**Background**
Switch cabinets in industrial halls heat up from the drives and power supplies inside them. Cabinet builders need a filter fan unit: a fan with a filter mat that sits in a cut-out low in the cabinet's wall and blows filtered room air in. The warm air leaves by a separate outlet higher up. About 100,000 units a year are planned.

**Goals**
- At least 200 m³/h, free blowing, with a clean mat.
- At most 50 W from 230 V, 50 Hz, behind a 4 A fuse, and at most 60 dB(A) at 1 m.
- The air direction can be reversed on site, and the supply connection put at any of the four corners, both without tools.
- The mat is changed from outside about every 2,000 hours, without tools. Nothing but the mat may come loose.
- One person fits the unit from outside, without tools in sheet up to 2 mm.

**Constraints**
- Panel: square cut-out 224 x 224 mm in painted or bare sheet of 1 to 2.5 mm. Four 4.5 mm holes on a 234 mm square may be used for extra screws in 2.5 mm sheet.
- Room: face up to 290 x 290 mm, 25 mm in front of the panel when closed, 110 mm behind it.
- Mass up to 2.2 kg.
- Spare mats are 221 x 221 mm and 12 to 17 mm thick when loose.
- Supply wires are 0.75 to 2.5 mm², in screwless terminals to IEC 60998-2-2.
- IP54 when closed.
- A 12 mm test finger must not reach moving parts, from the cabinet or from outside with the mat removed.
- Air at -20 to +45 °C, continuous running.
- Plastics near live parts must be flame-retardant to V-0.

The designer's answer:

## What the cabinet asks for

At 10 K of warming, 200 m³/h carries off 0.056 m³/s x 1.2 kg/m³ x 1,005 J/kgK x 10 K = 670 W. The fan must push this through cover, mat and guards. I estimate a little under 60 Pa, still to be tested.

The mechanical loads are small but awkward:

- The unit's weight, about 18 N, hangs in thin sheet.
- The panel seal pushes the unit out of its hole all the time.
- Hands pull at the cover and twist the fan.

Reversing the air sets the depth. If the fan can be turned over, whatever stands out behind it must also fit in front, behind the mat.

## Choices weighed

| Question | Chosen | Rejected, and why |
|---|---|---|
| Wheel | Mixed-flow, 168 mm, about 2,200 rpm | Axial: it lacks the pressure gained from a growing radius. A 120 mm wheel: the same rim speed of 19.4 m/s needs 3,080 rpm, above the 3,000 rpm limit of a 50 Hz induction motor |
| Holding in the panel | 16 hooks outside the tray's wall | Hooks cut from the wall: 16 openings about 8 mm wide inside the seal, where water gets in |
| Fan on its box | Bayonet, 8 studs | Screws: reversing would need a tool |
| Cover | Hinged below, latched above | Lift-off cover: a second loose part at each mat change |
| Box material | 2 mm plastic | 1 mm steel: about 0.06 m² weighs 0.47 kg, against 0.14 kg |

## A wheel that gains pressure from its radius

The blades take in air at a mean radius of about 53 mm and release it at about 72 mm. At 230 rad/s these points move at 12.2 and 16.6 m/s. The ideal gain is 0.5 x 1.2 x (16.6² - 12.2²) = 76 Pa, before the blades turn the air at all.

The shroud overlaps the inlet nozzle by 4 mm with a gap of about 1.5 mm, which limits backflow. The bought external-rotor motor sits inside the hub. It takes 43 W and 0.27 A.

## One fan, either way round

The fan's two flanges lie 30.5 mm apart over their outer faces. The inlet guard stands 31 mm beyond one, and the motor's screw heads stand 31 mm beyond the other. Either end therefore clears the back of the mat by 1.5 mm. Behind the panel the unit needs 97 mm.

Both flanges have eight keyholes on a radius of 101 mm, spaced so that they fit in every quarter turn. A twist of 5 degrees runs 0.4 mm ramps under the stud heads. The box's back wall springs by 0.1 mm between its four pads and takes up the play. A finger lever on each flange locks behind a tooth of the box.

A corner box between the flanges takes the motor's leads to the terminals beside it, and both turn with the fan. The box reaches 115.3 mm from the axis, past the cut-out's 112 mm, so the unit enters about 4 mm off centre and is then centred.

## Holding on to sheet of four thicknesses

Each side has four hooks, 35 and 85 mm from its middle. Their arms run along the outside of the tray, 20 mm from post to barb. Four steps on the barb catch sheet of 1, 1.5, 2 and 2.5 mm, with 0.25 mm for paint.

The outermost step reaches 2.05 mm past the cut edge. With a rigid root the arm strains by 3 x 1.5 x 2.05 / 20² = 2.3% as it passes. Handbooks allow PC-ABS about 2.5% for a single push, and 0.3 mm off centre already makes it 2.6%. The arm must be thinner or longer, unless a sum with its springy root clears it.

The seal is a soft foam bead, 3.5 mm wide and 3.3 mm high. At 30 kPa it pushes with 912 x 3.5 mm² x 0.03 MPa = 96 N, or 6 N a hook. Rubber ten times as stiff would ask 60 N of each. Pads on the panel stop the squeeze at 2 mm, which is 39%; the 30 kPa is set at 30%, so the push there must be measured.

## Keeping water on the room side

The tray wall steps inward round each hook, so it stays unbroken. A drip rim round the mat is open at the bottom, and the tray drains outside the foam.

The mat's bay is 219.4 mm wide, so a 221 mm mat is pressed 0.8 mm a side. A ledge and 12 fins carry it, and the inlet guard backs its middle.

## The cover and its latch

Sixteen upright grooves leave passages 3 to 8 mm wide and about 0.02 m² in all. The air enters at about 3 m/s.

Lifting the badge by 10 degrees lowers its two hooks by about 1.5 mm, against a bite of 1 mm on the catch. The badge carries its own leaf spring. Two clips and 15 teeth hold the cover's foot on a 4.5 mm bar, on which it swings down to 90 degrees.

## How the pieces are made

At 100,000 a year, moulds give the hooks, keyholes and guards without further work.

| Piece | Material | Process and what it asks |
|---|---|---|
| Grille | PC-ABS V0 | Injection moulding; hollow louvres, 1 degree of draft outside |
| Badge latch | PC-ABS V0 | Injection moulding along its height; shallow snaps |
| Filter box | PC-ABS V0 | Injection moulding with four slides, one for each row of hooks |
| Filter mat | Polyester felt | Die cutting; rounded corners |
| Panel gasket | Cast polyurethane, soft foam | Foamed in place; a closed bead on a flat flange |
| Inlet housing, motor carrier | PA6-GF30 V0 | Injection moulding; guard openings along the draw |
| Impeller | PA6-GF30 V0 | Injection moulding, then balancing; blades clear of each other along the axis |
| Corner box, corner lid | PC-ABS V0 | Injection moulding; 1.6 mm walls, windows at the snaps |

Glass-filled nylon goes where motor weight and heat act. PC-ABS goes where most of the snaps flex and where the face shows.

Bought parts are the motor with its thermal protector, the three-pole terminal block, 0.75 mm² leads with their sleeve and ties, screws and washers. The M4 screws sit on 12 mm washers. At 1,500 N of clamping the nylon then bears 1,500 / 97 = 15 MPa; under a bare 8 mm head it would be 44 MPa, and warm nylon would creep.

## Order of assembly

1. Foam the bead onto the box.
2. Screw the motor to its carrier.
3. Add the corner box and the terminal block, then lay and connect the leads.
4. Screw on the impeller, then the inlet housing, and snap on the corner lid.
5. Twist the fan onto the box and lay in the mat.
6. Click the badge into the grille, hook the grille behind the catch and press its foot onto the bar.

## Check against the brief

| Target | Verdict |
|---|---|
| 200 m³/h | To be tested |
| 50 W, 230 V, 4 A fuse | Met by the motor's rating: 43 W, 0.27 A |
| 60 dB(A) | To be tested |
| Reversible, connection at four corners, no tools | Met in geometry: both flanges fit in all four quarter turns, freed by a finger lever; hand force to be tested |
| Mat change without tools, nothing else loose | Met in layout; the clips' hold on the bar and 2,000 hours on one mat to be tested |
| Fitting from outside without tools, to 2 mm | Met in geometry; hook strain is open, push force and lasting grip to be tested |
| Cut-out 224, sheet 1 to 2.5 mm, holes on 234 | Met: 223.4 mm neck, a barb step for each sheet, holes on 234; use the screws at 2.5 mm |
| 290 x 290, 25 in front, 110 behind | Met when closed: 255 x 255, 21, 97 |
| 2.2 kg | Met on estimate: 1.8 to 1.9 kg, 0.9 of it the motor |
| Spare mats 12 to 17 mm | 12 mm fits; a 17 mm mat is squeezed to 14 mm, and to 11 mm at its edge, and a plain square mat must crumple round 16 hook pockets, both to be tested |
| Wires 0.75 to 2.5 mm², IEC 60998-2-2 | Met by the bought block |
| IP54 | To be tested |
| 12 mm finger | Met: openings up to about 9 mm in the inlet guard, under 6 mm in the rear one |
| -20 to +45 °C, continuous | To be tested |
| V-0 | V-0 grades chosen; their listing must cover walls of 1.6 mm and less |
| 100,000 a year | The processes suit it; cycle times and number of moulds to be worked out, tooling not costed |

Weak spots still open:

- **The open grille is no shelf.** A hand on its free edge has 249 mm of lever against 5.8 mm at the stop, or 43 to 1. A stay between grille and box must take that load.
- **The clips' upper jaws are only about 1.4 mm thick.** They need a strain sum and a pull test: too much strain asks for longer jaws, too weak a hold for thicker ones.
- **In 2.5 mm sheet the hooks stay bent by 1.6 mm** and grip by only 0.45 mm. They will relax, which is why the screws are added there. In 2 mm sheet they stay bent by 1.15 mm without screws, so their creep must be worked out.
- **The motor hangs on the rear guard.** Its first natural frequency must stay clear of the 37 Hz running speed. I expect more than 50 Hz, to be calculated and tested warm; deeper spoke ribs would raise it.

design.py (build123d, millimetres) builds the pieces and their assembly, and ends with product, the parts list, where each made piece names the folder of its shop programs. Its other words: bodies: what moves as one, the first standing still; joins: how the copies of a body hold; joints: a tree, each at 0 in the pose drawn; after: joints that move first; holds_by: the pair that keeps a setting, or hand, or load; stops: copies that meet at the end of a range; followers: pushed along until they touch; order: each copy with the way it comes from, and how far; show: about six seconds of the product at work; stands: false if it is held, hung or bolted down; mounted: what a wall, door or bench holds; along: threaded on before the wire is fixed; in_place: wound, tied or threaded where it sits; limbs: a latch, tab or flap that bends as part of its piece; yearly: how many are made in a year; spec: the ratings, loads, sizes and flows of such a product; turn: leaves its place by turning; tools: tool points with their payload; harnesses: wires and cables with their ends, holds and runs, cut to length. Part 1 of 2:

FILE: design.py
from contextlib import contextmanager
from itertools import pairwise
from math import cos, degrees, hypot, radians, sin, tan

from build123d import *


# Pieces are drawn about the fan's axis: z runs from the panel's face into the cabinet, y is up.
FACE, FRONT, CORNER_R = 255, -21, 4
WALL, RIB, DRAFT, RIB_DRAFT, PLAY = 2, 1.3, 1, 0.6, 0.3

# Grille
SKIRT, SHOULDER, SHOULDER_STEP, RIDGE = -4.7, -15, 0.5, 113.5
FLOOR, BACK, TOP_FLOOR, FRAME_BACK = -13, -11, -9.5, -8
# Each groove: where its slope starts, where its steep wall stands, and the depth at which they would meet
GROOVES = [(RIDGE, 101.5, -11.5), (96.5, 82, -9), (77.5, 65, -9), (61, 49.5, -9),
           (45.5, 35.5, -9), (32, 23, -9), (19.5, 10.8, -9), (7.2, 1.8, -9)]
GROOVE_LEAN, GROOVE_WALL = 0.3, 1.5
SLOT_BOTTOM, SLOT_TOP = -110, 105
HOOD_W, HOOD_Z = 210, -0.5
FRAME_W, FRAME_H = 214, -2 * SLOT_BOTTOM  # inside the rib that presses the mat's edge on the box
BAY_W, BAY_RIB, BAY_BOTTOM, BAY_TIE = 22.4, 94.2, 96, 18.5
HINGE_X, HINGE_Z, HINGE_D, HINGE_LUG, STOP_W, STOP_Z, OPEN = 110, -8.6, 4.5, 2.5, 240, -3, 90
CLIP_X, CLIP_W = 96.25, 5.5  # behind the outer louvres, clear of the heads of the fixing screws
CLIP_ABOVE, CLIP_BELOW, CLIP_NECK, CLIP_SLIT, CLIP_ROOT = 3.9, 5.3, 4.2, 3.9, -15.8
CLIP_LUGS = [CLIP_X + s * (CLIP_W / 2 + PLAY + HINGE_LUG / 2) for s in (1, -1)]
LUGS = sorted(s * x for x in (HINGE_X - HINGE_LUG / 2, *CLIP_LUGS, *(wall - 5.5 for _, wall, _ in GROOVES[1:-1])) for s in (1, -1))

# Badge latch
BADGE_W, BADGE_BOTTOM, CHEEK = 21.6, 98, 2.4
PIVOT_Y, PIVOT_Z, PIVOT_D, PIVOT_END, LUG_X, LIFT = 122.5, -16.5, 3, 9.2, 7.9, 10
LEAF_ROOT, LEAF_END, LEAF_TIP, LEAF_Z, LEAF_SEAT = (10, 1.8), (6, 1.15), 93.5, -14.75, -15  # the seat bends it by 0.35 at rest
CATCH_Y, CATCH_Z, CATCH_BITE, CATCH_PLAY = 120.5, -8.2, 1, 0.5

# Filter box
CUTOUT, SCREW_PITCH, SCREW_HOLE = 224, 234, 4.5  # trade cut-out 224 x 224, holes 234 apart
NECK, TUB, TUB_KNEE, TUB_END, TUB_DEPTH = CUTOUT - 2 * PLAY, 215, 21, 203, 35.5
FLANGE, FLANGE_Z, SCREW_PAD, RIM_H, FIN_ANGLES = 249, -4, 10, 2, (-18, 0, 18)
HOOK_Y = (35, 85)  # four hooks a side; on the hinge side they lie between the lugs, inside the clips
HOOK_W, HOOK_L, HOOK_TOP, HOOK_SKEW, HOOK_POST, SLIT = 6, 20, 17, 4, 3, 1
LIP_GAP, SILL = HOOK_W + 2 * SLIT + PLAY, 0.8
HOOK_BACK = [(-1.6, HOOK_TOP), (-1.8, PLAY)]  # its inner face, from the cut-out's edge
HOOK_REACH = {1: 0.7, 1.5: 1.15, 2: 1.6, 2.5: 2.05}  # sheet: how far its step reaches past the cut edge
SHEET_PLAY, HOOK_DIP = 0.25, 0.15  # room for paint, and what a barb dips for each mm that it is bent
HOOK_STEPS = [(reach, sheet + SHEET_PLAY + HOOK_DIP * reach) for sheet, reach in HOOK_REACH.items()]
GASKET_IN, GASKET_R, GASKET_W, GASKET_T, GASKET_Z = 228.5, 7.5, 3.5, 3.3, FLANGE_Z + WALL  # drawn unsqueezed
MAT, MAT_R, MAT_T, MAT_SEAT = 221, 1.5, 12, 3  # drawn unsqueezed; the bay, 14 deep, also takes the lofty trade mat 221 x 221 x 17
GRILLE_HEEL = -FACE / 2 + (SKIRT - BACK) * tan(radians(DRAFT))
HINGE_Y = GRILLE_HEEL + STOP_Z - HINGE_Z + 0.05  # the open grille's heel lies flat on the flange's lip
TOOTH_Y = HINGE_Y - HINGE_D / 2 - 0.1

# Bayonet
STUD_R, STUD_ANGLES, TWIST, KEYHOLE_D, KEYHOLE_W = 101, (31, 59), 5, 8.5, 4
STUD_D, STUD_NECK, STUD_HEAD, RAMP, PRELOAD, PAD_W = 7.5, 3.1, 1.8, 0.4, 0.1, 16
DECK_Z = TUB_DEPTH - PLAY  # the fan rests on four pads; between them the box's back wall is a spring
HEAD_Z = TUB_DEPTH + WALL + RAMP - PRELOAD  # the ramps lift the studs against it
# Locking lever of the fan and its tooth on the box, at the corner of -x and -y
LEVER_X, LEVER_T, LEVER_H, LEVER_BARB, RELEASE = 95, 1.6, 12, 1.9, 5
LEVER_FOOT, LEVER_ROOT, LEVER_END = 72, 84.5, 54.5
LOCK_Y, LOCK_L, LOCK_W, LOCK_H = 58, 4, 2.8, 2.5

# Fan housing
FAN_REAR, RING_R, FLANGE_R, FLANGE_FLATS, EAR_FLATS, EAR_TIPS, EAR_RIM = 66, 95, 106.5, 204, 184, 238, 0.8
FAN_SEAM = (TUB_DEPTH + FAN_REAR) / 2
EAR_HOLE_R, EAR_HOLE_D, COLLAR_D, COLLAR_H = 112.5, 8, 10.5, 2.5
GUSSETS, GUSSET_H = {0: 101.5, 10.5: 103, 22.5: 106, 55: 105.5, 67.5: 106, 79.5: 103}, 7  # angle: reach
POST_R, POST_FLOOR, LIP = 99.2, 2.5, 1
THROAT_R, BELL_R, BELL_Z, NOZZLE_END, GUARD_T = 64, 10, 32, 37, 3
GUARD_TIP = MAT_SEAT + 1.5  # the guard backs the middle of the mat
REAR = 2 * FAN_SEAM - GUARD_TIP  # turned over, the fan reaches as far into the box
GUARD_RING, GUARD_SPOKE, DOME_R, DOME_BLEND = 1.5, 2, 78, 20
INLET_RINGS, INLET_SPOKES = (13, 22, 31, 40, 49, 58, 77), 12
DOME_RINGS, DOME_SPOKES = (38, 45, 52, 59, 66, 73, 79.5, 86, 92), 24  # slots under 6, ISO 13857
SPOKE_RIB, SPOKE_RIB_R = 1.6, 77
LEAD_ANGLE, LEAD_NOTCH, SHIELD_GAP, SHIELD_W, SHIELD_FOOT = 52.5, 6.5, 2, 16, 28.3

# Motor and impeller
MOTOR_PCD, ROTOR_PCD, ROTOR_D, STATOR_D, SPIGOT_D, ROTOR_Z, STATOR_Z = 58, 46, 72, 70, 28, 38, 78
M4_HEAD, WASHER_D, WASHER_BORE, WASHER_T = 3.1, 12, 4.3, 1
PLATE_Z = REAR - M4_HEAD - WASHER_T
IMPELLER_R, SHROUD_R, SHROUD_Z = 84, THROAT_R + WALL + 1.5, (33, 42, 59)
HUB_R, HUB_NOSE, HUB_KNEE, HUB_Z = (39, 63), ROTOR_Z - 3, 46, 77
BLADES, BLADE_T, BLADE_R, BLADE_CENTRE, POCKET_R = 7, 2.2, 85, 50, 52

# Corner box, drawn with x along the diagonal
POD_ANGLE, POD_IN, POD_OUT, POD_W, POD_CHAMFER, POD_SEAM, POD_WALL = 45, 105.2, 151.5, 42, 9.5, 53.5, 1.6
POD_LEDGE, TAB_W, TAB_SLIT, TAB_TIP, TAB_ROOT, BARB, BARB_W = 114, 3.4, 1.5, 38.2, 46, 0.85, 4.6
BARB_Z = TAB_TIP - 0.2
LID_IN, GUIDE_X = 111, 118.2
FORK, FORK_TURN, FORK_W, FORK_T, FORK_SLOT, FORK_END = (127, 11.5), -20, 11, 2, 4.8, 46

# Terminal block, drawn with x outward
BLOCK_ANGLE, BLOCK_IN, BLOCK_OUT, BLOCK_LOW, BLOCK_HIGH, POLE_PITCH = 30, 107, 116.5, -13, 2, 7.2
FOOT_Y, FOOT_W, SEAT_T, ENTRY_X = -8, 3, 1.9, 112
BLOCK_W = 3 * POLE_PITCH

UNIT = Location(Plane((0, 0, FACE / 2), x_dir=(-1, 0, 0), z_dir=(0, 1, 0)))
# The two chamfers of the corner box: x points out of the wall
TABS = [Pos(POD_OUT - POD_CHAMFER / 2, s * (POD_W - POD_CHAMFER) / 2) * Rot(Z=s * 45) for s in (1, -1)]
GUIDES = [Pos(GUIDE_X, s * POD_W / 2) * Rot(Z=s * 90) for s in (1, -1)]


def level(z):
    return Plane.XY.offset(z)


def span(x0, x1, y0, y1, mode=Mode.ADD):
    """A rectangle by its edges."""
    return Polygon((x0, y0), (x1, y0), (x1, y1), (x0, y1), align=None, mode=mode)


@contextmanager
def drafted(z0, z1, draft=DRAFT, mode=Mode.ADD, plane=Plane.XY):
    """Opens a sketch z0 above the plane and extrudes it to z1, narrowing by the mould's draft."""
    with BuildSketch() as plan:
        yield plan
    with BuildPart() as prism:
        extrude(plan.sketch, abs(z1 - z0), taper=draft)
    add(plane.offset(z0) * (prism.part if z1 > z0 else prism.part.mirror(Plane.XY)), mode=mode)


def slope_x(groove, z, under=0):
    """Where a groove's slope, or a face so far under it, lies at depth z."""
    start, wall, apex = groove
    run = (start - wall - GROOVE_LEAN) / (apex - FRONT)
    return start - run * (z - FRONT) + under * hypot(1, run)


def groove_sections(floor):
    with BuildSketch() as sections:
        for start, wall, apex in GROOVES:
            Polygon((wall, FRONT), (start, FRONT), (wall + GROOVE_LEAN, apex), align=None)
        span(0, FACE, floor, 0, Mode.SUBTRACT)
        mirror(about=Plane.YZ)
    return sections.sketch


def grille_face():
    """The grille as seen from the front, before it is hollowed."""
    with BuildPart() as face:
        with drafted(SKIRT, FRONT):
            RectangleRounded(FACE, FACE, CORNER_R)
        with BuildSketch(Plane.XZ):  # bevelled borders and grooves
            Polygon((RIDGE, FRONT), (FACE / 2, FRONT), (FACE / 2, SHOULDER), align=None)
            span(FACE / 2 - SHOULDER_STEP, FACE / 2, FRONT, SHOULDER + 0.2)  # fine step along the shoulder
            mirror(about=Plane.YZ)
            add(groove_sections(FLOOR))
        extrude(amount=FACE, both=True, mode=Mode.SUBTRACT)
        with BuildSketch(Plane.XZ.offset(-SLOT_TOP - RIB)):  # the grooves are deeper above the slots
            add(groove_sections(TOP_FLOOR))
            Rectangle(BAY_W - 2, FACE, mode=Mode.SUBTRACT)
        extrude(amount=-FACE, mode=Mode.SUBTRACT)
        with drafted(FRONT, FLOOR, mode=Mode.SUBTRACT):  # bay of the badge
            span(-BAY_W / 2 - 1, BAY_W / 2 + 1, BAY_BOTTOM, FACE)
        with drafted(FLOOR, TOP_FLOOR, mode=Mode.SUBTRACT):  # windows for its cheeks and its leaf spring
            span(0, LEAF_ROOT[0] / 2 + 0.1, BAY_BOTTOM + 0.2, PIVOT_Y + 1)
            span(LUG_X, BAY_W / 2 + 0.1, SLOT_TOP - PLAY, FACE)
            mirror(about=Plane.YZ)
        for y0, y1, z in ((BADGE_BOTTOM + 1, PIVOT_Y + 1.8, PIVOT_Z - 1.7), (BADGE_BOTTOM + 1, BADGE_BOTTOM + 4, FRONT + WALL)):
            with drafted(FLOOR, z):  # pivot lugs and their rests
                span(LUG_X - WALL, LUG_X, y0, y1)
                mirror(about=Plane.YZ)
        with drafted(FLOOR, FRONT + WALL):  # bridge that the leaf spring bears on
            span(-LUG_X, LUG_X, BAY_RIB, BAY_BOTTOM)
        with Locations((0, PIVOT_Y, PIVOT_Z)), GridLocations(2 * PIVOT_END - WALL, 0, 2, 1):
            Cylinder(PIVOT_D / 2, WALL, rotation=(0, 90, 0))
    return face.part


def louvre_rooms(slotted):
    """The hollows behind the louvres; where they are slotted they open into the grooves."""
    inner, under = FACE / 2 - WALL, FRONT + WALL
    with BuildPart() as rooms:
        with BuildSketch(Plane.XZ):
            for outer, groove in zip(GROOVES, GROOVES[1:] + [None]):
                blade = [(slope_x(groove, z, WALL) if groove else web / 2, z) for z, web in ((FRAME_BACK, RIB), (under, WALL))]
                wall, foot = outer[1], slope_x(outer, FLOOR)
                if slotted:
                    Polygon(*blade, (wall + 0.5, under), (foot, FLOOR), (foot, FRAME_BACK), align=None)
                elif groove:
                    Polygon(*blade, (wall - GROOVE_WALL, under), (wall - GROOVE_WALL + GROOVE_LEAN, FRAME_BACK), align=None)
            if not slotted:
                Polygon(*[(slope_x(GROOVES[0], z, WALL), z) for z in (BACK, under + 0.3)], (inner, SHOULDER + 1.3),
                        (inner, FRAME_BACK), (slope_x(GROOVES[0], BACK, WALL) - 1, FRAME_BACK), align=None)
            mirror(about=Plane.YZ)
        extrude(amount=FACE, both=True)
        with drafted(FRAME_BACK, FRONT, RIB_DRAFT, mode=Mode.INTERSECT):
            if slotted:
                span(-inner, inner, SLOT_BOTTOM, SLOT_TOP)
            else:
                span(1 - inner, inner - 1, TOOTH_Y + 0.2, inner - 0.5)
                add(mat_frame(), mode=Mode.SUBTRACT)
                span(-FRAME_W / 2, FRAME_W / 2, SLOT_TOP, SLOT_TOP + RIB, Mode.SUBTRACT)
            Rectangle(FRAME_W, RIB, mode=Mode.SUBTRACT)  # cross rib
            span(-BAY_W / 2, BAY_W / 2, BAY_RIB, FACE, Mode.SUBTRACT)
            if slotted:
                span(-BAY_TIE, BAY_TIE, BAY_RIB, BAY_BOTTOM, Mode.SUBTRACT)
    return rooms.part


def mat_frame():
    with BuildSketch() as frame:
        Rectangle(FRAME_W + 2 * RIB, FRAME_H + 2 * RIB)
        Rectangle(FRAME_W, FRAME_H, mode=Mode.SUBTRACT)
    return frame.sketch


def make_grille():
    inside, neck = FACE - 2 * WALL, CLIP_NECK / 2
    with BuildPart() as grille:
        add(grille_face())
        with drafted(SKIRT, FRAME_BACK, mode=Mode.SUBTRACT):
            RectangleRounded(inside, inside, CORNER_R - WALL)
        with drafted(FRAME_BACK, BACK, RIB_DRAFT, mode=Mode.SUBTRACT):
            span(1 - inside / 2, inside / 2 - 1, 0.5 - inside / 2, SLOT_TOP)
            Rectangle(BAY_W, inside - 1)
            span(-BAY_TIE - 1, BAY_TIE + 1, BAY_RIB, BAY_BOTTOM, Mode.SUBTRACT)
            add(mat_frame(), mode=Mode.SUBTRACT)
        for slotted in (False, True):
            add(louvre_rooms(slotted), mode=Mode.SUBTRACT)
        with drafted(SKIRT, BACK, mode=Mode.SUBTRACT):  # the lower skirt is cut back, to drain and to swing
            span(-FLANGE / 2 - 0.6, FLANGE / 2 + 0.6, -FACE, HINGE_Y)
        with drafted(SKIRT, HOOD_Z, RIB_DRAFT):  # hood over the flange that stiffens the top edge
            span(-HOOD_W / 2, HOOD_W / 2, inside / 2, FACE / 2)
        with drafted(BACK, HINGE_Z + 1, RIB_DRAFT):  # teeth that swing behind the hinge bar and carry the open grille
            for left, right in pairwise(LUGS):
                if not (left < CLIP_X < right or left < -CLIP_X < right):
                    span(left + HINGE_LUG / 2 + 0.5, right - HINGE_LUG / 2 - 0.5, HINGE_Y - CLIP_BELOW, TOOTH_Y)
        with drafted(FRAME_BACK, LEAF_SEAT, mode=Mode.SUBTRACT):  # room for the tip of the leaf spring
            span(-LEAF_END[0] / 2 - 0.6, LEAF_END[0] / 2 + 0.6, LEAF_TIP - 1, BAY_BOTTOM + 1)
        with BuildPart():  # clips that snap onto the hinge bar
            with drafted(FRONT + 1.8, HINGE_Z + 2.2, RIB_DRAFT), Locations((CLIP_X, HINGE_Y), (-CLIP_X, HINGE_Y)):
                span(-CLIP_W / 2, CLIP_W / 2, -CLIP_BELOW, CLIP_ABOVE)
            with BuildSketch(Plane.XZ):  # their roots end behind the outer grooves
                add(groove_sections(FLOOR).moved(Pos(0, RIB)))
            extrude(amount=FACE, both=True, mode=Mode.SUBTRACT)
            with BuildSketch(Plane.YZ), Locations((HINGE_Y, HINGE_Z)):
                Circle(HINGE_D / 2 + 0.1)
                Polygon((-neck, 0), (neck, 0), (neck, 1.3), (neck + 0.5, 2.4), (-neck - 0.5, 2.4), (-neck, 1.3), align=None)
            extrude(amount=FACE, both=True, mode=Mode.SUBTRACT)
            with drafted(HINGE_Z, FRONT, RIB_DRAFT, Mode.SUBTRACT):  # a slit lets the upper jaw spring
                span(-FACE, FACE, HINGE_Y - CLIP_SLIT / 2, HINGE_Y + CLIP_SLIT / 2)
    return grille.part


# The badge's roof meets the grille at the end of its lift
ROOF_END = PIVOT_Z + (FLOOR - PIVOT_Z - (FACE / 2 - PIVOT_Y) * sin(radians(LIFT))) / cos(radians(LIFT))
ROOF_Y = FACE / 2 - WALL
LATCH_Z = CATCH_Z + CATCH_PLAY
# Side view of a cheek: its rear edge with the hook, and its lower edge
CHEEK_BACK = [(FACE / 2, BACK - PLAY), (CATCH_Y - PLAY, BACK - 0.1), (CATCH_Y - PLAY, LATCH_Z),
              (CATCH_Y + CATCH_BITE, LATCH_Z), (CATCH_Y + CATCH_BITE, LATCH_Z + 0.6), (CATCH_Y - 0.8, FLANGE_Z - 0.6)]
CHEEK_FOOT = [(CATCH_Y - 3.6, FLANGE_Z - 0.6), (CATCH_Y - 6, BACK), (SLOT_TOP, BACK - 0.6), (SLOT_TOP, FRONT + WALL + 0.4),
              (BADGE_BOTTOM, FRONT + WALL)]


def badge_body():
    """The badge with its cheeks and hooks, before it is hollowed."""
    with BuildPart() as body:
        with drafted(-BADGE_BOTTOM, -FACE / 2, RIB_DRAFT, plane=Plane.XZ):
            span(-BADGE_W / 2, BADGE_W / 2, FRONT, 0)
        with BuildSketch(Plane.YZ):
            Polygon((BADGE_BOTTOM, FRONT), (FACE / 2, FRONT), *CHEEK_BACK, *CHEEK_FOOT, align=None)
        extrude(amount=BADGE_W, both=True, mode=Mode.INTERSECT)
    return body.part


def make_badge_latch():
    inner, neck = BADGE_W / 2 - CHEEK, PIVOT_D / 2 - 0.1
    with BuildPart() as badge:
        add(badge_body())
        for top, front in ((ROOF_Y, FRONT + WALL), (FACE / 2, ROOF_END - PLAY)):
            with drafted(-BADGE_BOTTOM, -top, RIB_DRAFT, Mode.SUBTRACT, Plane.XZ):
                span(-inner, inner, front, 0)
        with BuildPart(mode=Mode.SUBTRACT):  # sockets that click down over the pins
            with BuildSketch(Plane.YZ), Locations((PIVOT_Y, PIVOT_Z)):
                Circle(PIVOT_D / 2 + 0.1)
                Polygon((0, -neck), (0, neck), (-1, neck), (-1.5, 2), (-1.5, 14), (-20, 14), (-20, -2), (-1.5, -1.7), (-1, -neck), align=None)
            extrude(amount=BADGE_W, both=True)
            with drafted(-BADGE_BOTTOM, -ROOF_Y, RIB_DRAFT, Mode.INTERSECT, Plane.XZ):
                span(-PIVOT_END - 0.4, PIVOT_END + 0.4, FRONT, 0)
        for y, (width, thick) in ((ROOF_Y, LEAF_ROOT), (LEAF_TIP, LEAF_END)):
            with BuildSketch(Plane.XZ.offset(-y)), Locations((0, LEAF_Z)):  # tapered leaf spring, drawn free
                Rectangle(width, thick)
        loft(ruled=True)
    return badge.part


def neck_corners(inset):
    """The outline of the box where it passes the panel, so far inside; it steps in behind each hook's barb."""
    edge, floor, half = NECK / 2 - inset, TUB / 2 - inset, HOOK_W / 2 + SLIT + inset
    pockets = [(x, y + dy) for y in sorted(s * y for y in HOOK_Y for s in (1, -1))
               for x, dy in ((edge, -half), (floor, -half), (floor, half), (edge, half))]
    return [Vector(point).rotate(Axis.Z, side) for side in range(0, 360, 90) for point in pockets + [(edge, edge)]]


def tub(inset):
    """The closed tray of the filter box, so far inside its outer faces: a neck round the mat, a ledge behind it, and a taper."""
    knee = TUB - 2 * (TUB_KNEE - FLANGE_Z) * tan(radians(RIB_DRAFT))
    with BuildPart() as tray:
        for z, size in ((FLANGE_Z, TUB), (TUB_KNEE, knee), (DECK_Z - inset, TUB_END + inset / 2)):
            with BuildSketch(level(z)):
                RectangleRounded(size - 2 * inset, size - 2 * inset, CORNER_R - inset)
        loft(ruled=True)
        with drafted(FLANGE_Z, MAT_SEAT + WALL - inset, RIB_DRAFT):
            Polygon(*neck_corners(inset), align=None)
            RectangleRounded(NECK - 2 * inset, NECK - 2 * inset, CORNER_R - inset, mode=Mode.INTERSECT)
    return tray.part


# The hooks stand askew, so that a barb lies along the cut edge when it is bent half way
HOOK_PLANES = [Plane(Pos(CUTOUT / 2, y) * Plane.XZ.location) for y in HOOK_Y]
HOOK_WAY = Vector(0, -1).rotate(Axis.Z, -HOOK_SKEW)


def hook_row():
    """The hooks of one side. Their arms run along the outside of the unbroken wall"""
    nose, slit = (-0.7, HOOK_TOP), MAT_SEAT + WALL + SLIT
    stairs = [(x, z) for (inner, _), (outer, z) in pairwise([(0, 0), *HOOK_STEPS]) for x in (inner, outer)]
    tip, top = stairs[-1]
    with BuildPart() as row:
        with BuildSketch(*HOOK_PLANES):  # arms
            Polygon(*HOOK_BACK, (1.3, PLAY), nose, align=None)
            span(-WALL, WALL, 0, slit, Mode.SUBTRACT)
        extrude(amount=HOOK_L + 1, dir=HOOK_WAY)
        with BuildSketch(*HOOK_PLANES):  # barbs, with a step for each sheet
            Polygon(*HOOK_BACK, (0, PLAY), *stairs, (tip, top + 0.6), nose, align=None)
        extrude(amount=HOOK_W / 2, dir=HOOK_WAY, both=True)
        mirror(about=Plane.XZ)
    return row.part


def clip_windows():
    """The room behind the round stretches of the hinge bar, open through the flange outside the gasket."""
    with BuildPart() as windows, drafted(0, HINGE_Z), Locations((CLIP_X, HINGE_Y), (-CLIP_X, HINGE_Y)):
        span(-CLIP_W / 2 - 0.55, CLIP_W / 2 + 0.55, -HINGE_D / 2 - 0.4, HINGE_D / 2 + 0.2)
    return windows.part


def stud_places():
    return [Rot(Z=angle + 90 * k) * Pos(STUD_R, 0) for angle in STUD_ANGLES for k in range(4)]


def stud_windows():
    """The room under the heads of the studs, open to the inside of the box."""
    with BuildPart() as windows:
        with drafted(DECK_Z - WALL, HEAD_Z), Locations(*stud_places()):
            Rectangle(STUD_D + 0.5, STUD_D)
            Rectangle(STUD_NECK, STUD_D, mode=Mode.SUBTRACT)
    return windows.part


def gasket_edge(out):
    """The square so far outside the gasket's inner edge."""
    return GASKET_IN + 2 * out, GASKET_IN + 2 * out, GASKET_R + out


def make_filter_box():
    rim, swing = MAT / 2 + RIB, HINGE_Y + HINGE_D / 2 + PLAY
    lower_hooks = [(s * x, 0) for x in HOOK_Y for s in (1, -1)]
    with BuildPart() as post:  # carries a hook, and leads the box into the cut-out
        for z, reach in ((MAT_SEAT + 1, NECK / 2 - 0.15), (HOOK_TOP, NECK / 2 - PLAY), (TUB_KNEE, TUB / 2 - 0.5)):
            with BuildSketch(level(z)):
                half = HOOK_POST / 2 - z * tan(radians(RIB_DRAFT))
                span(TUB / 2 - 1, reach, -half, half)
        loft(ruled=True)
    with BuildPart() as box:
        with drafted(DECK_Z - 1, MAT_SEAT, RIB_DRAFT):  # fins that carry the mat
            for angle in FIN_ANGLES:
                with PolarLocations(0, 4, angle):
                    span(RING_R + 2, FACE, -0.9, 0.9)
        add(tub(WALL / 2), mode=Mode.INTERSECT)
        with BuildPart():
            for z, size in ((FLANGE_Z, FLANGE), (GASKET_Z - 0.1, FLANGE), (GASKET_Z + 0.1, TUB - 1)):
                with BuildSketch(level(z)):  # flange; its back has draft for the slides
                    RectangleRounded(size, size, CORNER_R - 1)
            loft(ruled=True)
            add(tub(0))
            add(tub(WALL), mode=Mode.SUBTRACT)
        with BuildSketch(level(FLANGE_Z)):  # room for the grille's hood
            span(-HOOD_W / 2 - 1, HOOD_W / 2 + 1, FLANGE / 2 - 1, FACE)
        extrude(amount=WALL, mode=Mode.SUBTRACT)
        with BuildSketch(level(STOP_Z)):  # and for its teeth and heel
            span(-FACE, FACE, -FACE, swing)
            with GridLocations(SCREW_PITCH, SCREW_PITCH, 2, 2):
                Circle(SCREW_PAD / 2, mode=Mode.SUBTRACT)
        extrude(amount=FLANGE_Z - STOP_Z, mode=Mode.SUBTRACT)
        with BuildSketch():  # the screw pads and the lip that stops the open grille lie on the panel, and limit the gasket's squeeze
            RectangleRounded(FLANGE, FLANGE, CORNER_R - 1)
            span(-STOP_W / 2, STOP_W / 2, -FACE / 2, 0)
            span(-FACE, FACE, -SCREW_PITCH / 2, FACE, Mode.SUBTRACT)
            with GridLocations(SCREW_PITCH, SCREW_PITCH, 2, 2):
                Circle(SCREW_PAD / 2)
            RectangleRounded(*gasket_edge(GASKET_W + PLAY), mode=Mode.SUBTRACT)
            span(-HOOK_Y[-1], HOOK_Y[-1], -NECK / 2 - SILL, 1 - NECK / 2)  # a sill fills the undercut between the lip and the arms of the lower hooks
            with Locations(*lower_hooks):
                span(-LIP_GAP / 2, LIP_GAP / 2, -FACE, 0, Mode.SUBTRACT)
        extrude(amount=STOP_Z)
        with BuildSketch(), Locations(*lower_hooks):  # the slide for their barbs passes through the lip, outside the gasket
            span(-LIP_GAP / 2, LIP_GAP / 2, -FACE, swing)
        extrude(amount=STOP_Z, mode=Mode.SUBTRACT)
        with BuildSketch(level(FLANGE_Z)):  # drip rim round the mat, open below where the tray drains to the outside
            RectangleRounded(2 * rim, 2 * rim, MAT_R + RIB)
            RectangleRounded(MAT, MAT, MAT_R, mode=Mode.SUBTRACT)
            span(-FACE, FACE, -FACE, CORNER_R - MAT / 2, Mode.SUBTRACT)
        extrude(amount=-RIM_H)
        with GridLocations(SCREW_PITCH, SCREW_PITCH, 2, 2):
            Hole(SCREW_HOLE / 2)
        with PolarLocations(0, 4), Locations(*[(0, s * (y - HOOK_L - HOOK_POST / 2)) for y in HOOK_Y for s in (1, -1)]):
            add(post.part)
        hooks = hook_row()
        with PolarLocations(0, 4):
            add(hooks)
        with BuildSketch(level(DECK_Z)), PolarLocations(0, 4):  # pads for the fan
            span(RING_R, TUB_END / 2 - 1, -PAD_W / 2, PAD_W / 2)
        extrude(amount=TUB_DEPTH - DECK_Z)
        with Locations((0, 0, TUB_DEPTH)):
            Hole(RING_R + PLAY)
        with drafted(DECK_Z, HEAD_Z + STUD_HEAD), Locations(*stud_places()):  # bayonet studs
            Circle(STUD_D / 2)
        add(stud_windows(), mode=Mode.SUBTRACT)
        with drafted(DECK_Z, TUB_DEPTH + LOCK_H), PolarLocations(0, 4), Locations((LEVER_X + LEVER_T + PLAY, LOCK_Y + PLAY)):
            span(0, LOCK_W, 0, LOCK_L)  # a tooth for the fan's lever in each quarter turn
        with drafted(STOP_Z, HINGE_Z, RIB_DRAFT):  # hinge lugs, which also tie the lip to the flange
            for x in LUGS:
                span(x - HINGE_LUG / 2, x + HINGE_LUG / 2, TOOTH_Y, -rim - 1.5)
        with Locations((0, HINGE_Y, HINGE_Z)):  # hinge bar; but for the clips' stretches one quarter is square, where core and slide meet
            Box(2 * LUGS[-1], HINGE_D / 2, HINGE_D / 2, align=(Align.CENTER, Align.MIN, Align.MIN))
        add(clip_windows(), mode=Mode.SUBTRACT)
        with Locations((0, HINGE_Y, HINGE_Z)):
            Cylinder(HINGE_D / 2, 2 * (HINGE_X - PLAY), rotation=(0, 90, 0))
        with drafted(FLANGE_Z, BACK):  # catch: the shut grille rests on its post, the hooks lie behind its bar
            span(-LUG_X + PLAY, LUG_X - PLAY, rim + 1.5, CATCH_Y + WALL + 0.2)
            span(-LUG_X + PLAY + WALL, LUG_X - PLAY - WALL, 0, CATCH_Y - 0.2, Mode.SUBTRACT)
        with BuildSketch(level(CATCH_Z)):
            span(-BADGE_W / 2, BADGE_W / 2, CATCH_Y, CATCH_Y + WALL)
        extrude(amount=-WALL)
    return box.part


def make_filter_mat():
    with BuildPart() as mat:
        with BuildSketch() as outline:  # with nicks for the pockets of the hooks
            Polygon(*neck_corners((NECK - MAT) / 2), align=None)
            fillet(outline.vertices(), MAT_R)
        extrude(amount=MAT_T)
    return mat.part


def make_panel_gasket():
    with BuildPart() as gasket:  # a bead of soft polyurethane, under 30 kPa at 30%, foamed in place on the flange
        with BuildSketch():
            RectangleRounded(*gasket_edge(GASKET_W))
            RectangleRounded(*gasket_edge(0), mode=Mode.SUBTRACT)
        extrude(amount=GASKET_T)
        fillet(gasket.edges().group_by(Axis.Z)[-1], GASKET_W / 2 - 0.05)
    return gasket.part


def flange_outline(grow=0):
    with BuildSketch() as outline:
        Rectangle(EAR_FLATS + 2 * grow, EAR_FLATS + 2 * grow)
        Rectangle(EAR_TIPS + 2 * grow, EAR_TIPS + 2 * grow, rotation=45, mode=Mode.INTERSECT)
        fillet(outline.vertices(), 2)
        Circle(FLANGE_R + grow)
        Rectangle(FLANGE_FLATS, FLANGE_FLATS, mode=Mode.INTERSECT)
    return outline.sketch


def housing_half(no_gusset):
    """Keyhole flange and half of the ring, alike on both faces of the fan so that it fits either way round."""
    inner, lean, pad, back = FAN_REAR - WALL, 0.2, LEVER_X + LEVER_T, EAR_FLATS / 2 - PLAY
    with BuildPart() as half:
        with BuildSketch(level(inner)):
            add(flange_outline())
            Circle(RING_R - 1, mode=Mode.SUBTRACT)
        extrude(amount=WALL)
        with BuildSketch(Plane.XZ):
            Polygon((RING_R - WALL, FAN_SEAM), (RING_R - lean, FAN_SEAM), (RING_R, FAN_REAR), (RING_R - WALL - lean, FAN_REAR), align=None)
        revolve()
        fillet(half.edges().filter_by(GeomType.CIRCLE).filter_by_position(Axis.Z, inner - 0.1, inner + 0.1).sort_by(SortBy.LENGTH)[-1], 0.8)
        with BuildSketch(level(inner)) as ears:  # rims of the ears
            add(flange_outline())
            Rectangle(EAR_FLATS, EAR_FLATS, mode=Mode.INTERSECT)
            Circle(FLANGE_R - RIB, mode=Mode.SUBTRACT)
            offset(ears.faces(), -RIB, mode=Mode.SUBTRACT)
        extrude(amount=-EAR_RIM)
        with BuildSketch(level(inner)), PolarLocations(EAR_HOLE_R, 4, 45):
            Circle(COLLAR_D / 2)
        extrude(amount=-COLLAR_H)
        for angle, reach in GUSSETS.items():
            with BuildPart(mode=Mode.PRIVATE) as gusset:
                with BuildSketch(level(inner)):
                    span(RING_R - 1, reach, -RIB / 2, RIB / 2)
                with BuildSketch(level(inner - GUSSET_H)):
                    span(RING_R - 1, RING_R + 0.5, -0.5, 0.5)
                loft(ruled=True)
            with Locations(*[Rot(Z=angle + 90 * k) for k in range(4) if angle + 90 * k != no_gusset]):
                add(gusset.part)
        with BuildSketch(*[Plane(place * Plane.YZ.location) for place in stud_places()]), Locations((0, inner)):  # ramps that draw the flange tight
            Polygon((-3.5, 0), (-3.5, -RAMP), (-1, -RAMP), (4, 0), align=None)
        extrude(amount=STUD_D / 2, both=True)
        with BuildSketch(mode=Mode.PRIVATE) as keyhole:
            span(STUD_R - KEYHOLE_W / 2, STUD_R + KEYHOLE_W / 2, -STUD_D / 2, STUD_R * radians(TWIST))
            with PolarLocations(STUD_R, 1, TWIST):
                Circle(KEYHOLE_D / 2)
            fillet(keyhole.vertices().sort_by(Axis.Y)[2:4], 1.5)
        with BuildSketch(level(FAN_REAR)), Locations(*[place * Pos(-STUD_R, 0) for place in stud_places()]):
            add(keyhole.sketch)
        extrude(amount=-WALL - RAMP, mode=Mode.SUBTRACT)
        with BuildSketch(level(FAN_REAR)):  # root of the locking lever, opposite the corner box
            span(-EAR_FLATS / 2, -LEVER_ROOT, -pad - PLAY, -LEVER_FOOT)
        extrude(amount=-WALL)
        with drafted(FAN_REAR, FAN_REAR - LEVER_H, RIB_DRAFT):  # a finger presses it toward the ear, which stops it, and its barb leaves the tooth
            span(-back, -LEVER_END, -pad, -LEVER_X)
            span(-back, LEVER_T - back, -pad, -LEVER_FOOT)
            Polygon((-LOCK_Y, -pad), (-LOCK_Y, -pad - LEVER_BARB), (1.2 - LOCK_Y, -pad - LEVER_BARB), (-LEVER_END, -pad), align=None)
        with drafted(FAN_REAR, FAN_REAR - COLLAR_H - WALL, mode=Mode.SUBTRACT), PolarLocations(EAR_HOLE_R, 4, 45):
            Circle(EAR_HOLE_D / 2)
    return half.part


def guard_windows(z0, z1, radii, spokes):
    """The openings between two spokes of a finger guard with rings at these radii"""
    with BuildPart() as windows, drafted(z0, z1, RIB_DRAFT):
        for outer, inner in pairwise(sorted(radii, reverse=True)):
            Circle(outer - GUARD_RING / 2)
            Circle(inner + GUARD_RING / 2, mode=Mode.SUBTRACT)
        span(-FACE, FACE, GUARD_SPOKE / 2, FACE, Mode.INTERSECT)
        with PolarLocations(0, 1, 360 / spokes):
            span(-FACE, FACE, -FACE, -GUARD_SPOKE / 2, Mode.INTERSECT)
    return windows.part


# Section of the inlet guard's rear face
GUARD_BACK = [(0, GUARD_TIP + GUARD_T), (16, GUARD_TIP + GUARD_T), (THROAT_R - 1, BELL_Z - BELL_R + 1), (THROAT_R + 0.5, BELL_Z)]


def make_inlet_housing():
    bell_x, mouth = THROAT_R + BELL_R, BELL_Z - BELL_R
    with BuildPart() as inlet:
        with BuildSketch(Plane.XZ):  # domed inlet guard
            Polygon(*GUARD_BACK, (THROAT_R + 4, mouth + 4), (bell_x, mouth + 0.5), (16, GUARD_TIP), (0, GUARD_TIP), align=None)
        revolve()
        window = guard_windows(GUARD_TIP, BELL_Z + 1, INLET_RINGS, INLET_SPOKES)
        with PolarLocations(0, INLET_SPOKES, 180 / INLET_SPOKES):
            add(window, mode=Mode.SUBTRACT)
        with BuildSketch(Plane.XZ):  # spigot and rounded nozzle
            with BuildLine():
                for w, lean in ((0, 0.1), (WALL, -0.1)):
                    Polyline((RING_R - 1.1 * w, TUB_DEPTH), (RING_R - 0.2 - 1.1 * w, TUB_DEPTH - 3 + w / 2), (bell_x + 6 - w / 3, mouth + w), (bell_x, mouth + w))
                    RadiusArc((bell_x, mouth + w), (THROAT_R + w, BELL_Z), BELL_R - w)
                    Line((THROAT_R + w, BELL_Z), (THROAT_R + w + lean, NOZZLE_END))
                Line((THROAT_R + 0.1, NOZZLE_END), (THROAT_R + WALL - 0.1, NOZZLE_END))
                Line((RING_R, TUB_DEPTH), (RING_R - 1.1 * WALL, TUB_DEPTH))
            make_face()
        revolve()
        add(housing_half(no_gusset=67.5).rotate(Axis((0, 0, FAN_SEAM), (1, 1, 0)), 180))
        with drafted(TUB_DEPTH + WALL, FAN_SEAM, RIB_DRAFT), PolarLocations(POST_R, 4, 45):  # screw posts
            Circle(3.8)
            span(RING_R - POST_R - 1, 0, -1, 1)
        with drafted(FAN_SEAM, TUB_DEPTH, RIB_DRAFT, Mode.SUBTRACT), PolarLocations(POST_R, 4, 45):
            Circle(1.5)
        with BuildSketch(Plane.XZ), Locations((RING_R - WALL, FAN_SEAM)):  # conical lip that centres the carrier
            Polygon((0, 0), (1, 0), (0.5, LIP), (0.05, LIP), align=None)
        revolve()
        with drafted(SHIELD_FOOT, SHROUD_Z[2] + 1, RIB_DRAFT), PolarLocations(IMPELLER_R + SHIELD_GAP, 1, LEAD_ANGLE):
            span(0, WALL, -SHIELD_W / 2, SHIELD_W / 2)  # shield between the leads and the impeller's rim
        with BuildSketch(level(TUB_DEPTH)), PolarLocations(0, 1, BLOCK_ANGLE):  # keeps the terminal block in its slot
            span(BLOCK_IN - 1.4, BLOCK_IN - 0.1, FOOT_Y - 1.2, FOOT_Y + 1.2)
        extrude(amount=FAN_SEAM - BLOCK_W / 2 - PLAY - TUB_DEPTH)
    return inlet.part


def dome_section(inset):
    """Half the section of the rear guard, so far inside its outer face."""
    with BuildSketch() as dome:
        side = inset * hypot(RING_R - DOME_R, PLATE_Z - FAN_REAR) / (PLATE_Z - FAN_REAR)
        run = (RING_R - DOME_R) / (PLATE_Z - FAN_REAR)
        Polygon((0, FAN_REAR - 2 * inset), (RING_R - side + 2 * inset * run, FAN_REAR - 2 * inset),
                (DOME_R - side + inset * run, PLATE_Z - inset), (0, PLATE_Z - inset), align=None)
        fillet(dome.vertices().group_by(Axis.Y)[-1].sort_by(Axis.X)[-1], DOME_BLEND - inset)
    return dome.sketch


def make_motor_carrier():
    inner = FAN_REAR - WALL
    with BuildPart() as carrier:
        with BuildSketch(Plane.XZ):  # domed guard with the motor plate
            add(dome_section(0))
            add(dome_section(GUARD_T), mode=Mode.SUBTRACT)
        revolve()
        window = guard_windows(PLATE_Z, inner, DOME_RINGS, DOME_SPOKES)
        with PolarLocations(0, DOME_SPOKES, LEAD_ANGLE):
            add(window, mode=Mode.SUBTRACT)
        with Locations((0, 0, PLATE_Z)), PolarLocations(MOTOR_PCD / 2, 4):
            Hole(SCREW_HOLE / 2)
        with BuildSketch(level(PLATE_Z - GUARD_T)):  # rim that centres the motor, with a gap for its leads
            Circle(STATOR_D / 2 + WALL)
            Circle(STATOR_D / 2 + 0.15, mode=Mode.SUBTRACT)
            with PolarLocations(STATOR_D / 2, 1, LEAD_ANGLE):
                Rectangle(LEAD_NOTCH, LEAD_NOTCH + 3, mode=Mode.SUBTRACT)
        extrude(amount=-GUARD_T)
        with drafted(PLATE_Z - GUARD_T, PLATE_Z - 2 * GUARD_T, RIB_DRAFT):  # ribs carry the motor, under every spoke but that of the leads
            with Locations(*PolarLocations(0, DOME_SPOKES, LEAD_ANGLE).locations[1:]):
                span(STATOR_D / 2 + 1, SPOKE_RIB_R, -SPOKE_RIB / 2, SPOKE_RIB / 2)
        add(housing_half(no_gusset=22.5))
        with drafted(inner, FAN_SEAM, RIB_DRAFT), PolarLocations(POST_R, 4, 45):  # counterbored screw posts
            Circle(5.2)
        with drafted(FAN_REAR, FAN_SEAM + POST_FLOOR, RIB_DRAFT, mode=Mode.SUBTRACT), PolarLocations(POST_R, 4, 45):
            Circle(3.7)
        with Locations((0, 0, FAN_REAR)), PolarLocations(POST_R, 4, 45):
            Hole(1.9)
        with BuildSketch(Plane.XZ), Locations((RING_R - WALL, FAN_SEAM)):  # cone for the centring lip
            Polygon((-0.4, 0), (1.15, 0), (-0.4, 3 * LIP), align=None)
        revolve(mode=Mode.SUBTRACT)
        with drafted(FAN_SEAM, inner - 1, mode=Mode.SUBTRACT), PolarLocations(RING_R - 1, 1, LEAD_ANGLE):  # way out for the leads
            Rectangle(5, LEAD_NOTCH)
        with drafted(FAN_REAR, TUB_DEPTH + WALL + 1, RIB_DRAFT), PolarLocations(0, 1, BLOCK_ANGLE):  # seat and ledge of the terminal block
            span(BLOCK_IN - SEAT_T, BLOCK_IN, BLOCK_LOW - 1, BLOCK_HIGH)
            span(RING_R, BLOCK_IN + 1.5, BLOCK_LOW - 2.3, BLOCK_LOW - PLAY)
        with drafted(FAN_REAR, HEAD_Z + STUD_HEAD + 1, RIB_DRAFT), PolarLocations(0, 1, BLOCK_ANGLE):  # rib that backs it under the levers
            span(RING_R + 3, BLOCK_IN - 1, FOOT_Y + FOOT_W + PLAY, FOOT_Y + FOOT_W + PLAY + WALL)
        with drafted(TUB_DEPTH, FAN_SEAM + BLOCK_W / 2, RIB_DRAFT, mode=Mode.SUBTRACT), PolarLocations(0, 1, BLOCK_ANGLE):
            span(BLOCK_IN - 3, BLOCK_IN + 1, FOOT_Y - FOOT_W / 2 - 0.5, FOOT_Y + FOOT_W / 2 + 0.5)
    return carrier.part


# The blades are thickest on the line from the hub's rim to the shroud's throat
BLADE_CREST = [(HUB_R[1] - 0.05, HUB_Z - 0.3), (SHROUD_R, SHROUD_Z[1])]


def make_impeller():
    bore, (collar, throat, rim) = SPIGOT_D / 2 + 0.1, SHROUD_Z
    leading = [(SHROUD_R - 1, throat), (HUB_R[0] + 1, HUB_KNEE + 3), (HUB_R[1] - 2, HUB_Z - 1)]
    trailing = [(SHROUD_R + 1, throat), (IMPELLER_R - 2, rim - 0.7)]
    with BuildPart() as impeller:
        for side, thick, thin in ((leading, HUB_Z, throat), (trailing, throat, HUB_Z)):
            with BuildPart(mode=Mode.PRIVATE) as blade:  # backward-curved
                with BuildSketch(Plane.XZ), Locations((BLADE_CENTRE + BLADE_R, 0)):
                    tip = BLADE_T / 2 - (HUB_Z - throat) * tan(radians(RIB_DRAFT))
                    Polygon((-BLADE_T / 2, thick), (BLADE_T / 2, thick), (tip, thin), (-tip, thin), align=None)
                revolve(axis=Axis((BLADE_CENTRE, 0, 0), (0, 0, 1)), revolution_arc=180)
                with BuildSketch(Plane.XZ):
                    Polygon(*BLADE_CREST, *side, align=None)
                revolve(mode=Mode.INTERSECT)
            with PolarLocations(0, BLADES):
                add(blade.part)
        with BuildPart():  # pockets for balance weights inside the hub
            with drafted(HUB_Z - 14, HUB_Z - 2, RIB_DRAFT), PolarLocations(0, 2 * BLADES):
                span(POCKET_R + 0.5, HUB_R[1], -0.7, 0.7)
            with BuildSketch(Plane.XZ):
                Polygon((POCKET_R, HUB_Z - 14), (POCKET_R + 1.5, HUB_Z - 14), (POCKET_R + RIB, HUB_Z - 2), (POCKET_R + 0.2, HUB_Z - 2), align=None)
            revolve()
            with BuildSketch(Plane.XZ):
                Polygon((HUB_R[0] - 1.7, HUB_KNEE + 0.7), (HUB_R[1] - 1.6, HUB_Z), (HUB_R[0], HUB_Z), align=None)
            revolve(mode=Mode.INTERSECT)
        with BuildSketch(Plane.XZ):  # the hub is a collar for the ring gate, a cup over the rotor and a cone; then the shroud
            Polygon((bore - 0.05, collar), (bore + WALL, collar), (bore + WALL + 0.2, HUB_NOSE), (HUB_R[0] - 4, HUB_NOSE), (HUB_R[0] - 0.2, ROTOR_Z + 1),
                    (HUB_R[0], HUB_KNEE), (HUB_R[1], HUB_Z - 1), (HUB_R[1], HUB_Z), (HUB_R[1] - 1.8, HUB_Z), (HUB_R[0] - WALL, HUB_KNEE + 0.7),
                    (HUB_R[0] - WALL - 0.2, ROTOR_Z + 2), (HUB_R[0] - 4, ROTOR_Z), (bore, ROTOR_Z), align=None)
            Polygon((SHROUD_R + 0.15, collar), (SHROUD_R + WALL, collar), (SHROUD_R + WALL + 0.15, throat - 0.8), (IMPELLER_R, rim - 1.5),
                    (IMPELLER_R, rim), (IMPELLER_R - 1.5, rim), (SHROUD_R, throat), align=None)
        revolve()
        with Locations((0, 0, ROTOR_Z)), PolarLocations(ROTOR_PCD / 2, 4):
            Hole(SCREW_HOLE / 2)
    return impeller.part


def pod_outline(inset=0):
    with BuildSketch() as outline:
        span(POD_IN + inset, POD_OUT - inset, inset - POD_W / 2, POD_W / 2 - inset)
        chamfer(outline.vertices().group_by(Axis.X)[-1], POD_CHAMFER - inset * (1 - tan(radians(22.5))))
        fillet(outline.vertices().filter_by_position(Axis.X, EAR_TIPS / 2, POD_OUT), 3 - inset)
    return outline.sketch


def ear_room(z):
    with BuildPart() as room:
        with BuildSketch(level(z)):
            add(flange_outline(PLAY / 2), rotation=POD_ANGLE)
        extrude(amount=-WALL - EAR_RIM)
    return room.part


def pod_half(depth, notch):
    """A cup of the corner box, standing on its seam. It hugs a flange's ear."""
    with BuildPart() as cup:
        with drafted(0, depth):
            add(pod_outline())
        fillet(cup.edges().group_by(Axis.Z)[-1], 0.8)
        chamfer(cup.edges().group_by(Axis.Z)[0], 0.5)
        with drafted(0.5, depth - 0.8):  # ledge over the terminal block
            span(POD_LEDGE, POD_LEDGE + 2.5, -POD_W / 2 - 1.2, -POD_W / 2 + 1.2)
        with drafted(0, depth - POD_WALL, mode=Mode.SUBTRACT):
            add(pod_outline(POD_WALL))
        add(ear_room(depth), mode=Mode.SUBTRACT)
        with drafted(0, LEAD_NOTCH / 2, mode=Mode.SUBTRACT), PolarLocations(POD_IN + 1.5, 1, LEAD_ANGLE - POD_ANGLE):  # the leads come in
            Rectangle(5, LEAD_NOTCH)
        with drafted(0, notch, mode=Mode.SUBTRACT):  # and go out to the terminals
            span(POD_IN + 2.2, POD_IN + 8, -POD_W / 2 - 1, -POD_W / 2 + 3)
    return cup.part.translate((0, 0, POD_SEAM))

def make_corner_box():
    post, top = -POD_WALL - 0.1, TUB_DEPTH + 0.3
    with BuildPart() as box:
        add(pod_half(FAN_REAR - POD_SEAM, FAN_SEAM + POLE_PITCH + 2 - POD_SEAM))
        with drafted(FAN_REAR - 1, FAN_REAR - WALL - COLLAR_H):  # the floor steps in under the ear and round its collar, and takes a hand's twist
            add(flange_outline(POD_WALL), rotation=POD_ANGLE)
            span(0, GUIDE_X - WALL, -POD_W, POD_W)
            add(pod_outline(1), mode=Mode.INTERSECT)
            with Locations((EAR_HOLE_R, 0)):
                Circle((COLLAR_D + PLAY) / 2, mode=Mode.SUBTRACT)
        add(ear_room(FAN_REAR), mode=Mode.SUBTRACT)
        for z0, z1, back, face, places in ((FAN_REAR - 1, POD_SEAM, 2.1, 0.8, TABS + GUIDES), (POD_SEAM, top, 1.8, 0, TABS), (POD_SEAM, top + WALL, 1.8, 0, GUIDES)):
            with drafted(z0, z1), Locations(*places):  # posts that snap over the lid's tabs, and two that guide it
                span(post - back, post + face, 0.7 - TAB_W / 2 - back, TAB_W / 2 + back - 0.7)
        with drafted(POD_SEAM + 0.5, TUB_DEPTH + WALL + EAR_RIM, RIB_DRAFT):  # the inner wall reaches the front ear, so that the lid lies outside it
            span(POD_IN + 0.1, LID_IN - 0.2, 0.1 - POD_W / 2, POD_W / 2 - 0.1)
            span(POD_IN + POD_WALL - 0.1, LID_IN, -POD_W, POD_W / 2 - POD_WALL + 0.1, Mode.SUBTRACT)
            with PolarLocations(POD_IN + 1.5, 1, LEAD_ANGLE - POD_ANGLE):
                Rectangle(5, LEAD_NOTCH + 0.2, mode=Mode.SUBTRACT)
        fork = Pos(*FORK) * Rot(Z=FORK_TURN)
        with drafted(FAN_REAR - 1, FORK_END, RIB_DRAFT), Locations(fork):  # a fork grips the sleeve of the leads, so that their slack stays in here
            Rectangle(FORK_T, FORK_W)
        with drafted(FORK_END, POD_SEAM + 2.6, mode=Mode.SUBTRACT), Locations(fork):
            Rectangle(2 * FORK_T, FORK_SLOT)
        with BuildSketch(*[Plane(tab * Plane.XZ.location) for tab in TABS]), Locations((post - 0.2, 0)):
            Polygon((-0.5, top), (-0.1, top), (BARB, BARB_Z - 0.6), (BARB, BARB_Z), (-0.5, BARB_Z), align=None)
        extrude(amount=BARB_W / 2, both=True)
        with BuildSketch(Plane.YZ.offset(POD_OUT)):  # arrow for the way of the air
            Polygon((-6.5, POD_SEAM), (6.5, POD_SEAM), (0, POD_SEAM + 7), align=None)
        extrude(amount=-0.5, mode=Mode.SUBTRACT)
        with BuildSketch(Plane.YZ.offset(POD_OUT)):  # slot to prise the lid off
            span(-3.5, 3.5, POD_SEAM + 1.5, POD_SEAM + 2.8)
        extrude(amount=-WALL, mode=Mode.SUBTRACT)
    return box.part


def lid_notches():
    with BuildPart() as notches, drafted(POD_SEAM, POD_SEAM - 5), Locations((POD_OUT - 1, 0)), GridLocations(0, 6.6, 1, 2):
        Rectangle(3, RIB)
    return notches.part


def make_corner_lid():
    with BuildPart() as lid:
        add(pod_half(POD_SEAM - TUB_DEPTH, POD_SEAM - FAN_SEAM + POLE_PITCH + 2).mirror(level(POD_SEAM)))
        with drafted(POD_SEAM, TUB_DEPTH, RIB_DRAFT, Mode.SUBTRACT):  # it ends outside the ear, and lifts off the built fan
            span(RING_R, LID_IN + PLAY, -POD_W, POD_W)
        with drafted(TUB_DEPTH + 1, POD_SEAM), Locations((GUIDE_X - 3.6, 0)), GridLocations(0, POD_W - 4.4, 1, 2):
            Rectangle(1.8, 2.8)  # ribs that slide behind the guides
        with drafted(TUB_DEPTH, TAB_TIP, RIB_DRAFT, mode=Mode.SUBTRACT), Locations(*TABS):  # windows for the posts
            span(-4, 1, -TAB_W / 2 - TAB_SLIT, TAB_W / 2 + TAB_SLIT)
        with drafted(TUB_DEPTH, TAB_ROOT, RIB_DRAFT, mode=Mode.SUBTRACT), Locations(*TABS):  # slits that free the snap tabs
            span(-4, 1, -TAB_W / 2 - TAB_SLIT, TAB_W / 2 + TAB_SLIT)
            Rectangle(10, TAB_W, mode=Mode.SUBTRACT)
        with BuildSketch(*[Plane(tab * Plane.XZ.location) for tab in TABS]):
            Polygon((-0.9, TAB_TIP), (0, TAB_TIP), (0, TAB_TIP + 3), align=None)
        extrude(amount=TAB_W / 2 + 0.5, both=True, mode=Mode.SUBTRACT)
        with BuildSketch(Plane.XZ):  # shallow channel in the outer face, with two notches at the seam
            Polygon((POD_OUT - 0.8, TUB_DEPTH), (POD_OUT, TUB_DEPTH), (POD_OUT, POD_SEAM), (POD_OUT - 0.45, POD_SEAM), align=None)
        extrude(amount=4, both=True, mode=Mode.SUBTRACT)
        add(lid_notches(), mode=Mode.SUBTRACT)
    return lid.part


def make_terminal_block():
    top, entries = Plane.YZ.offset(BLOCK_OUT), Plane.XZ.offset(-BLOCK_LOW)
    with BuildPart() as block:
        with BuildSketch():
            span(BLOCK_IN, BLOCK_OUT, BLOCK_LOW, BLOCK_HIGH)
            span(BLOCK_IN + 1.2, BLOCK_OUT - 4.2, BLOCK_LOW, BLOCK_LOW + 2, Mode.SUBTRACT)
            span(BLOCK_IN - 2, BLOCK_IN, FOOT_Y - FOOT_W / 2, FOOT_Y + FOOT_W / 2)  # T-foot
            span(BLOCK_IN - SEAT_T - RIB, BLOCK_IN - SEAT_T, FOOT_Y - FOOT_W, FOOT_Y + FOOT_W)
        extrude(amount=BLOCK_W / 2, both=True)
        with BuildSketch(entries), Locations((BLOCK_OUT - 2.1, 0)), GridLocations(0, POLE_PITCH, 1, 3), GridLocations(0, 3.3, 1, 2):
            SlotOverall(3.5, 2.8)  # two screwless entries a pole, IEC 60998-2-2, for 0.75 to 2.5 mm2
        extrude(amount=-9, mode=Mode.SUBTRACT)
        with BuildSketch(top):  # test slots and the nicks between the poles
            for y, length, width, count in ((-7, 4.5, 1.4, 3), (-1.5, 2.2, 1.6, 3), (-8.5, 1.8, 1.6, 2), (BLOCK_LOW, 3.5, 0.5, 2)):
                with Locations((y, 0)), GridLocations(0, POLE_PITCH, 1, count):
                    Rectangle(length, width)
        extrude(amount=-1, mode=Mode.SUBTRACT)
        with BuildSketch(top), Locations((-5, 0)), GridLocations(0, POLE_PITCH, 1, 2):  # sockets for a cover
            Circle(2.3)
            Circle(1.5, mode=Mode.SUBTRACT)
        extrude(amount=2.3)
        with BuildSketch(*[level(k * POLE_PITCH) for k in (-1, 0, 1)]):  # push levers
            Polygon((BLOCK_OUT - 2, 0), (BLOCK_OUT + 0.6, 0), (BLOCK_OUT + 0.6, 1.5), (BLOCK_OUT + 1.5, 3), (BLOCK_OUT + 1.5, 6.8),
                    (BLOCK_OUT - 1, 6.8), (BLOCK_OUT - 2, 3), align=None)
        extrude(amount=-POLE_PITCH / 2)
        with BuildSketch(top.offset(1.5)), Locations((1.2, -POLE_PITCH / 4)), GridLocations(0, POLE_PITCH, 1, 3):  # a slot in the foot of each
            Rectangle(2, 1.2)
        extrude(amount=-1.5, mode=Mode.SUBTRACT)
        with BuildSketch():  # lip under the entries
            span(BLOCK_IN, BLOCK_IN + 1.8, BLOCK_LOW, BLOCK_LOW + 2)
        extrude(amount=POLE_PITCH / 2 + 1, both=True)
        with BuildSketch(level(BLOCK_W / 2)):  # end plate beside the levers
            span(BLOCK_OUT - 2, BLOCK_OUT + 1.5, -2.5, BLOCK_HIGH + 0.5)
        extrude(amount=-0.8)
    return block.part


def make_motor_stator():
    with BuildPart() as stator:
        with BuildSketch(Plane.XZ):
            span(0, STATOR_D / 2, STATOR_Z, PLATE_Z - GUARD_T)
            span(4, 26, ROTOR_Z + 6, STATOR_Z)
        revolve()
        with Locations((0, 0, PLATE_Z - GUARD_T)), PolarLocations(MOTOR_PCD / 2, 4):
            Hole(2, 8)
    return stator.part


def make_motor_rotor():
    with BuildPart() as rotor:
        with BuildSketch(Plane.XZ) as section:
            span(0, ROTOR_D / 2, ROTOR_Z, STATOR_Z - 1)
            fillet(section.vertices().group_by(Axis.X)[-1].sort_by(Axis.Y)[0], 4)
            span(0, SPIGOT_D / 2, ROTOR_Z - 3, ROTOR_Z)
            span(3.97, 26.4, ROTOR_Z + 5.9, STATOR_Z, Mode.SUBTRACT)
        revolve()
        with Locations((0, 0, ROTOR_Z)), PolarLocations(ROTOR_PCD / 2, 4):
            Hole(2, 5.5)
    return rotor.part


def make_screw(d, length, head_d, head_h):
    with BuildPart() as screw:
        Cylinder(head_d / 2, head_h, align=(Align.CENTER, Align.CENTER, Align.MIN))
        fillet(screw.edges().sort_by(Axis.Z)[-1], head_h / 2)
        Cylinder(d / 2, length, align=(Align.CENTER, Align.CENTER, Align.MAX))
        with BuildSketch(level(head_h)):
            Rectangle(d, 0.9)
            Rectangle(0.9, d)
        extrude(amount=-head_h / 2, mode=Mode.SUBTRACT)
    return screw.part
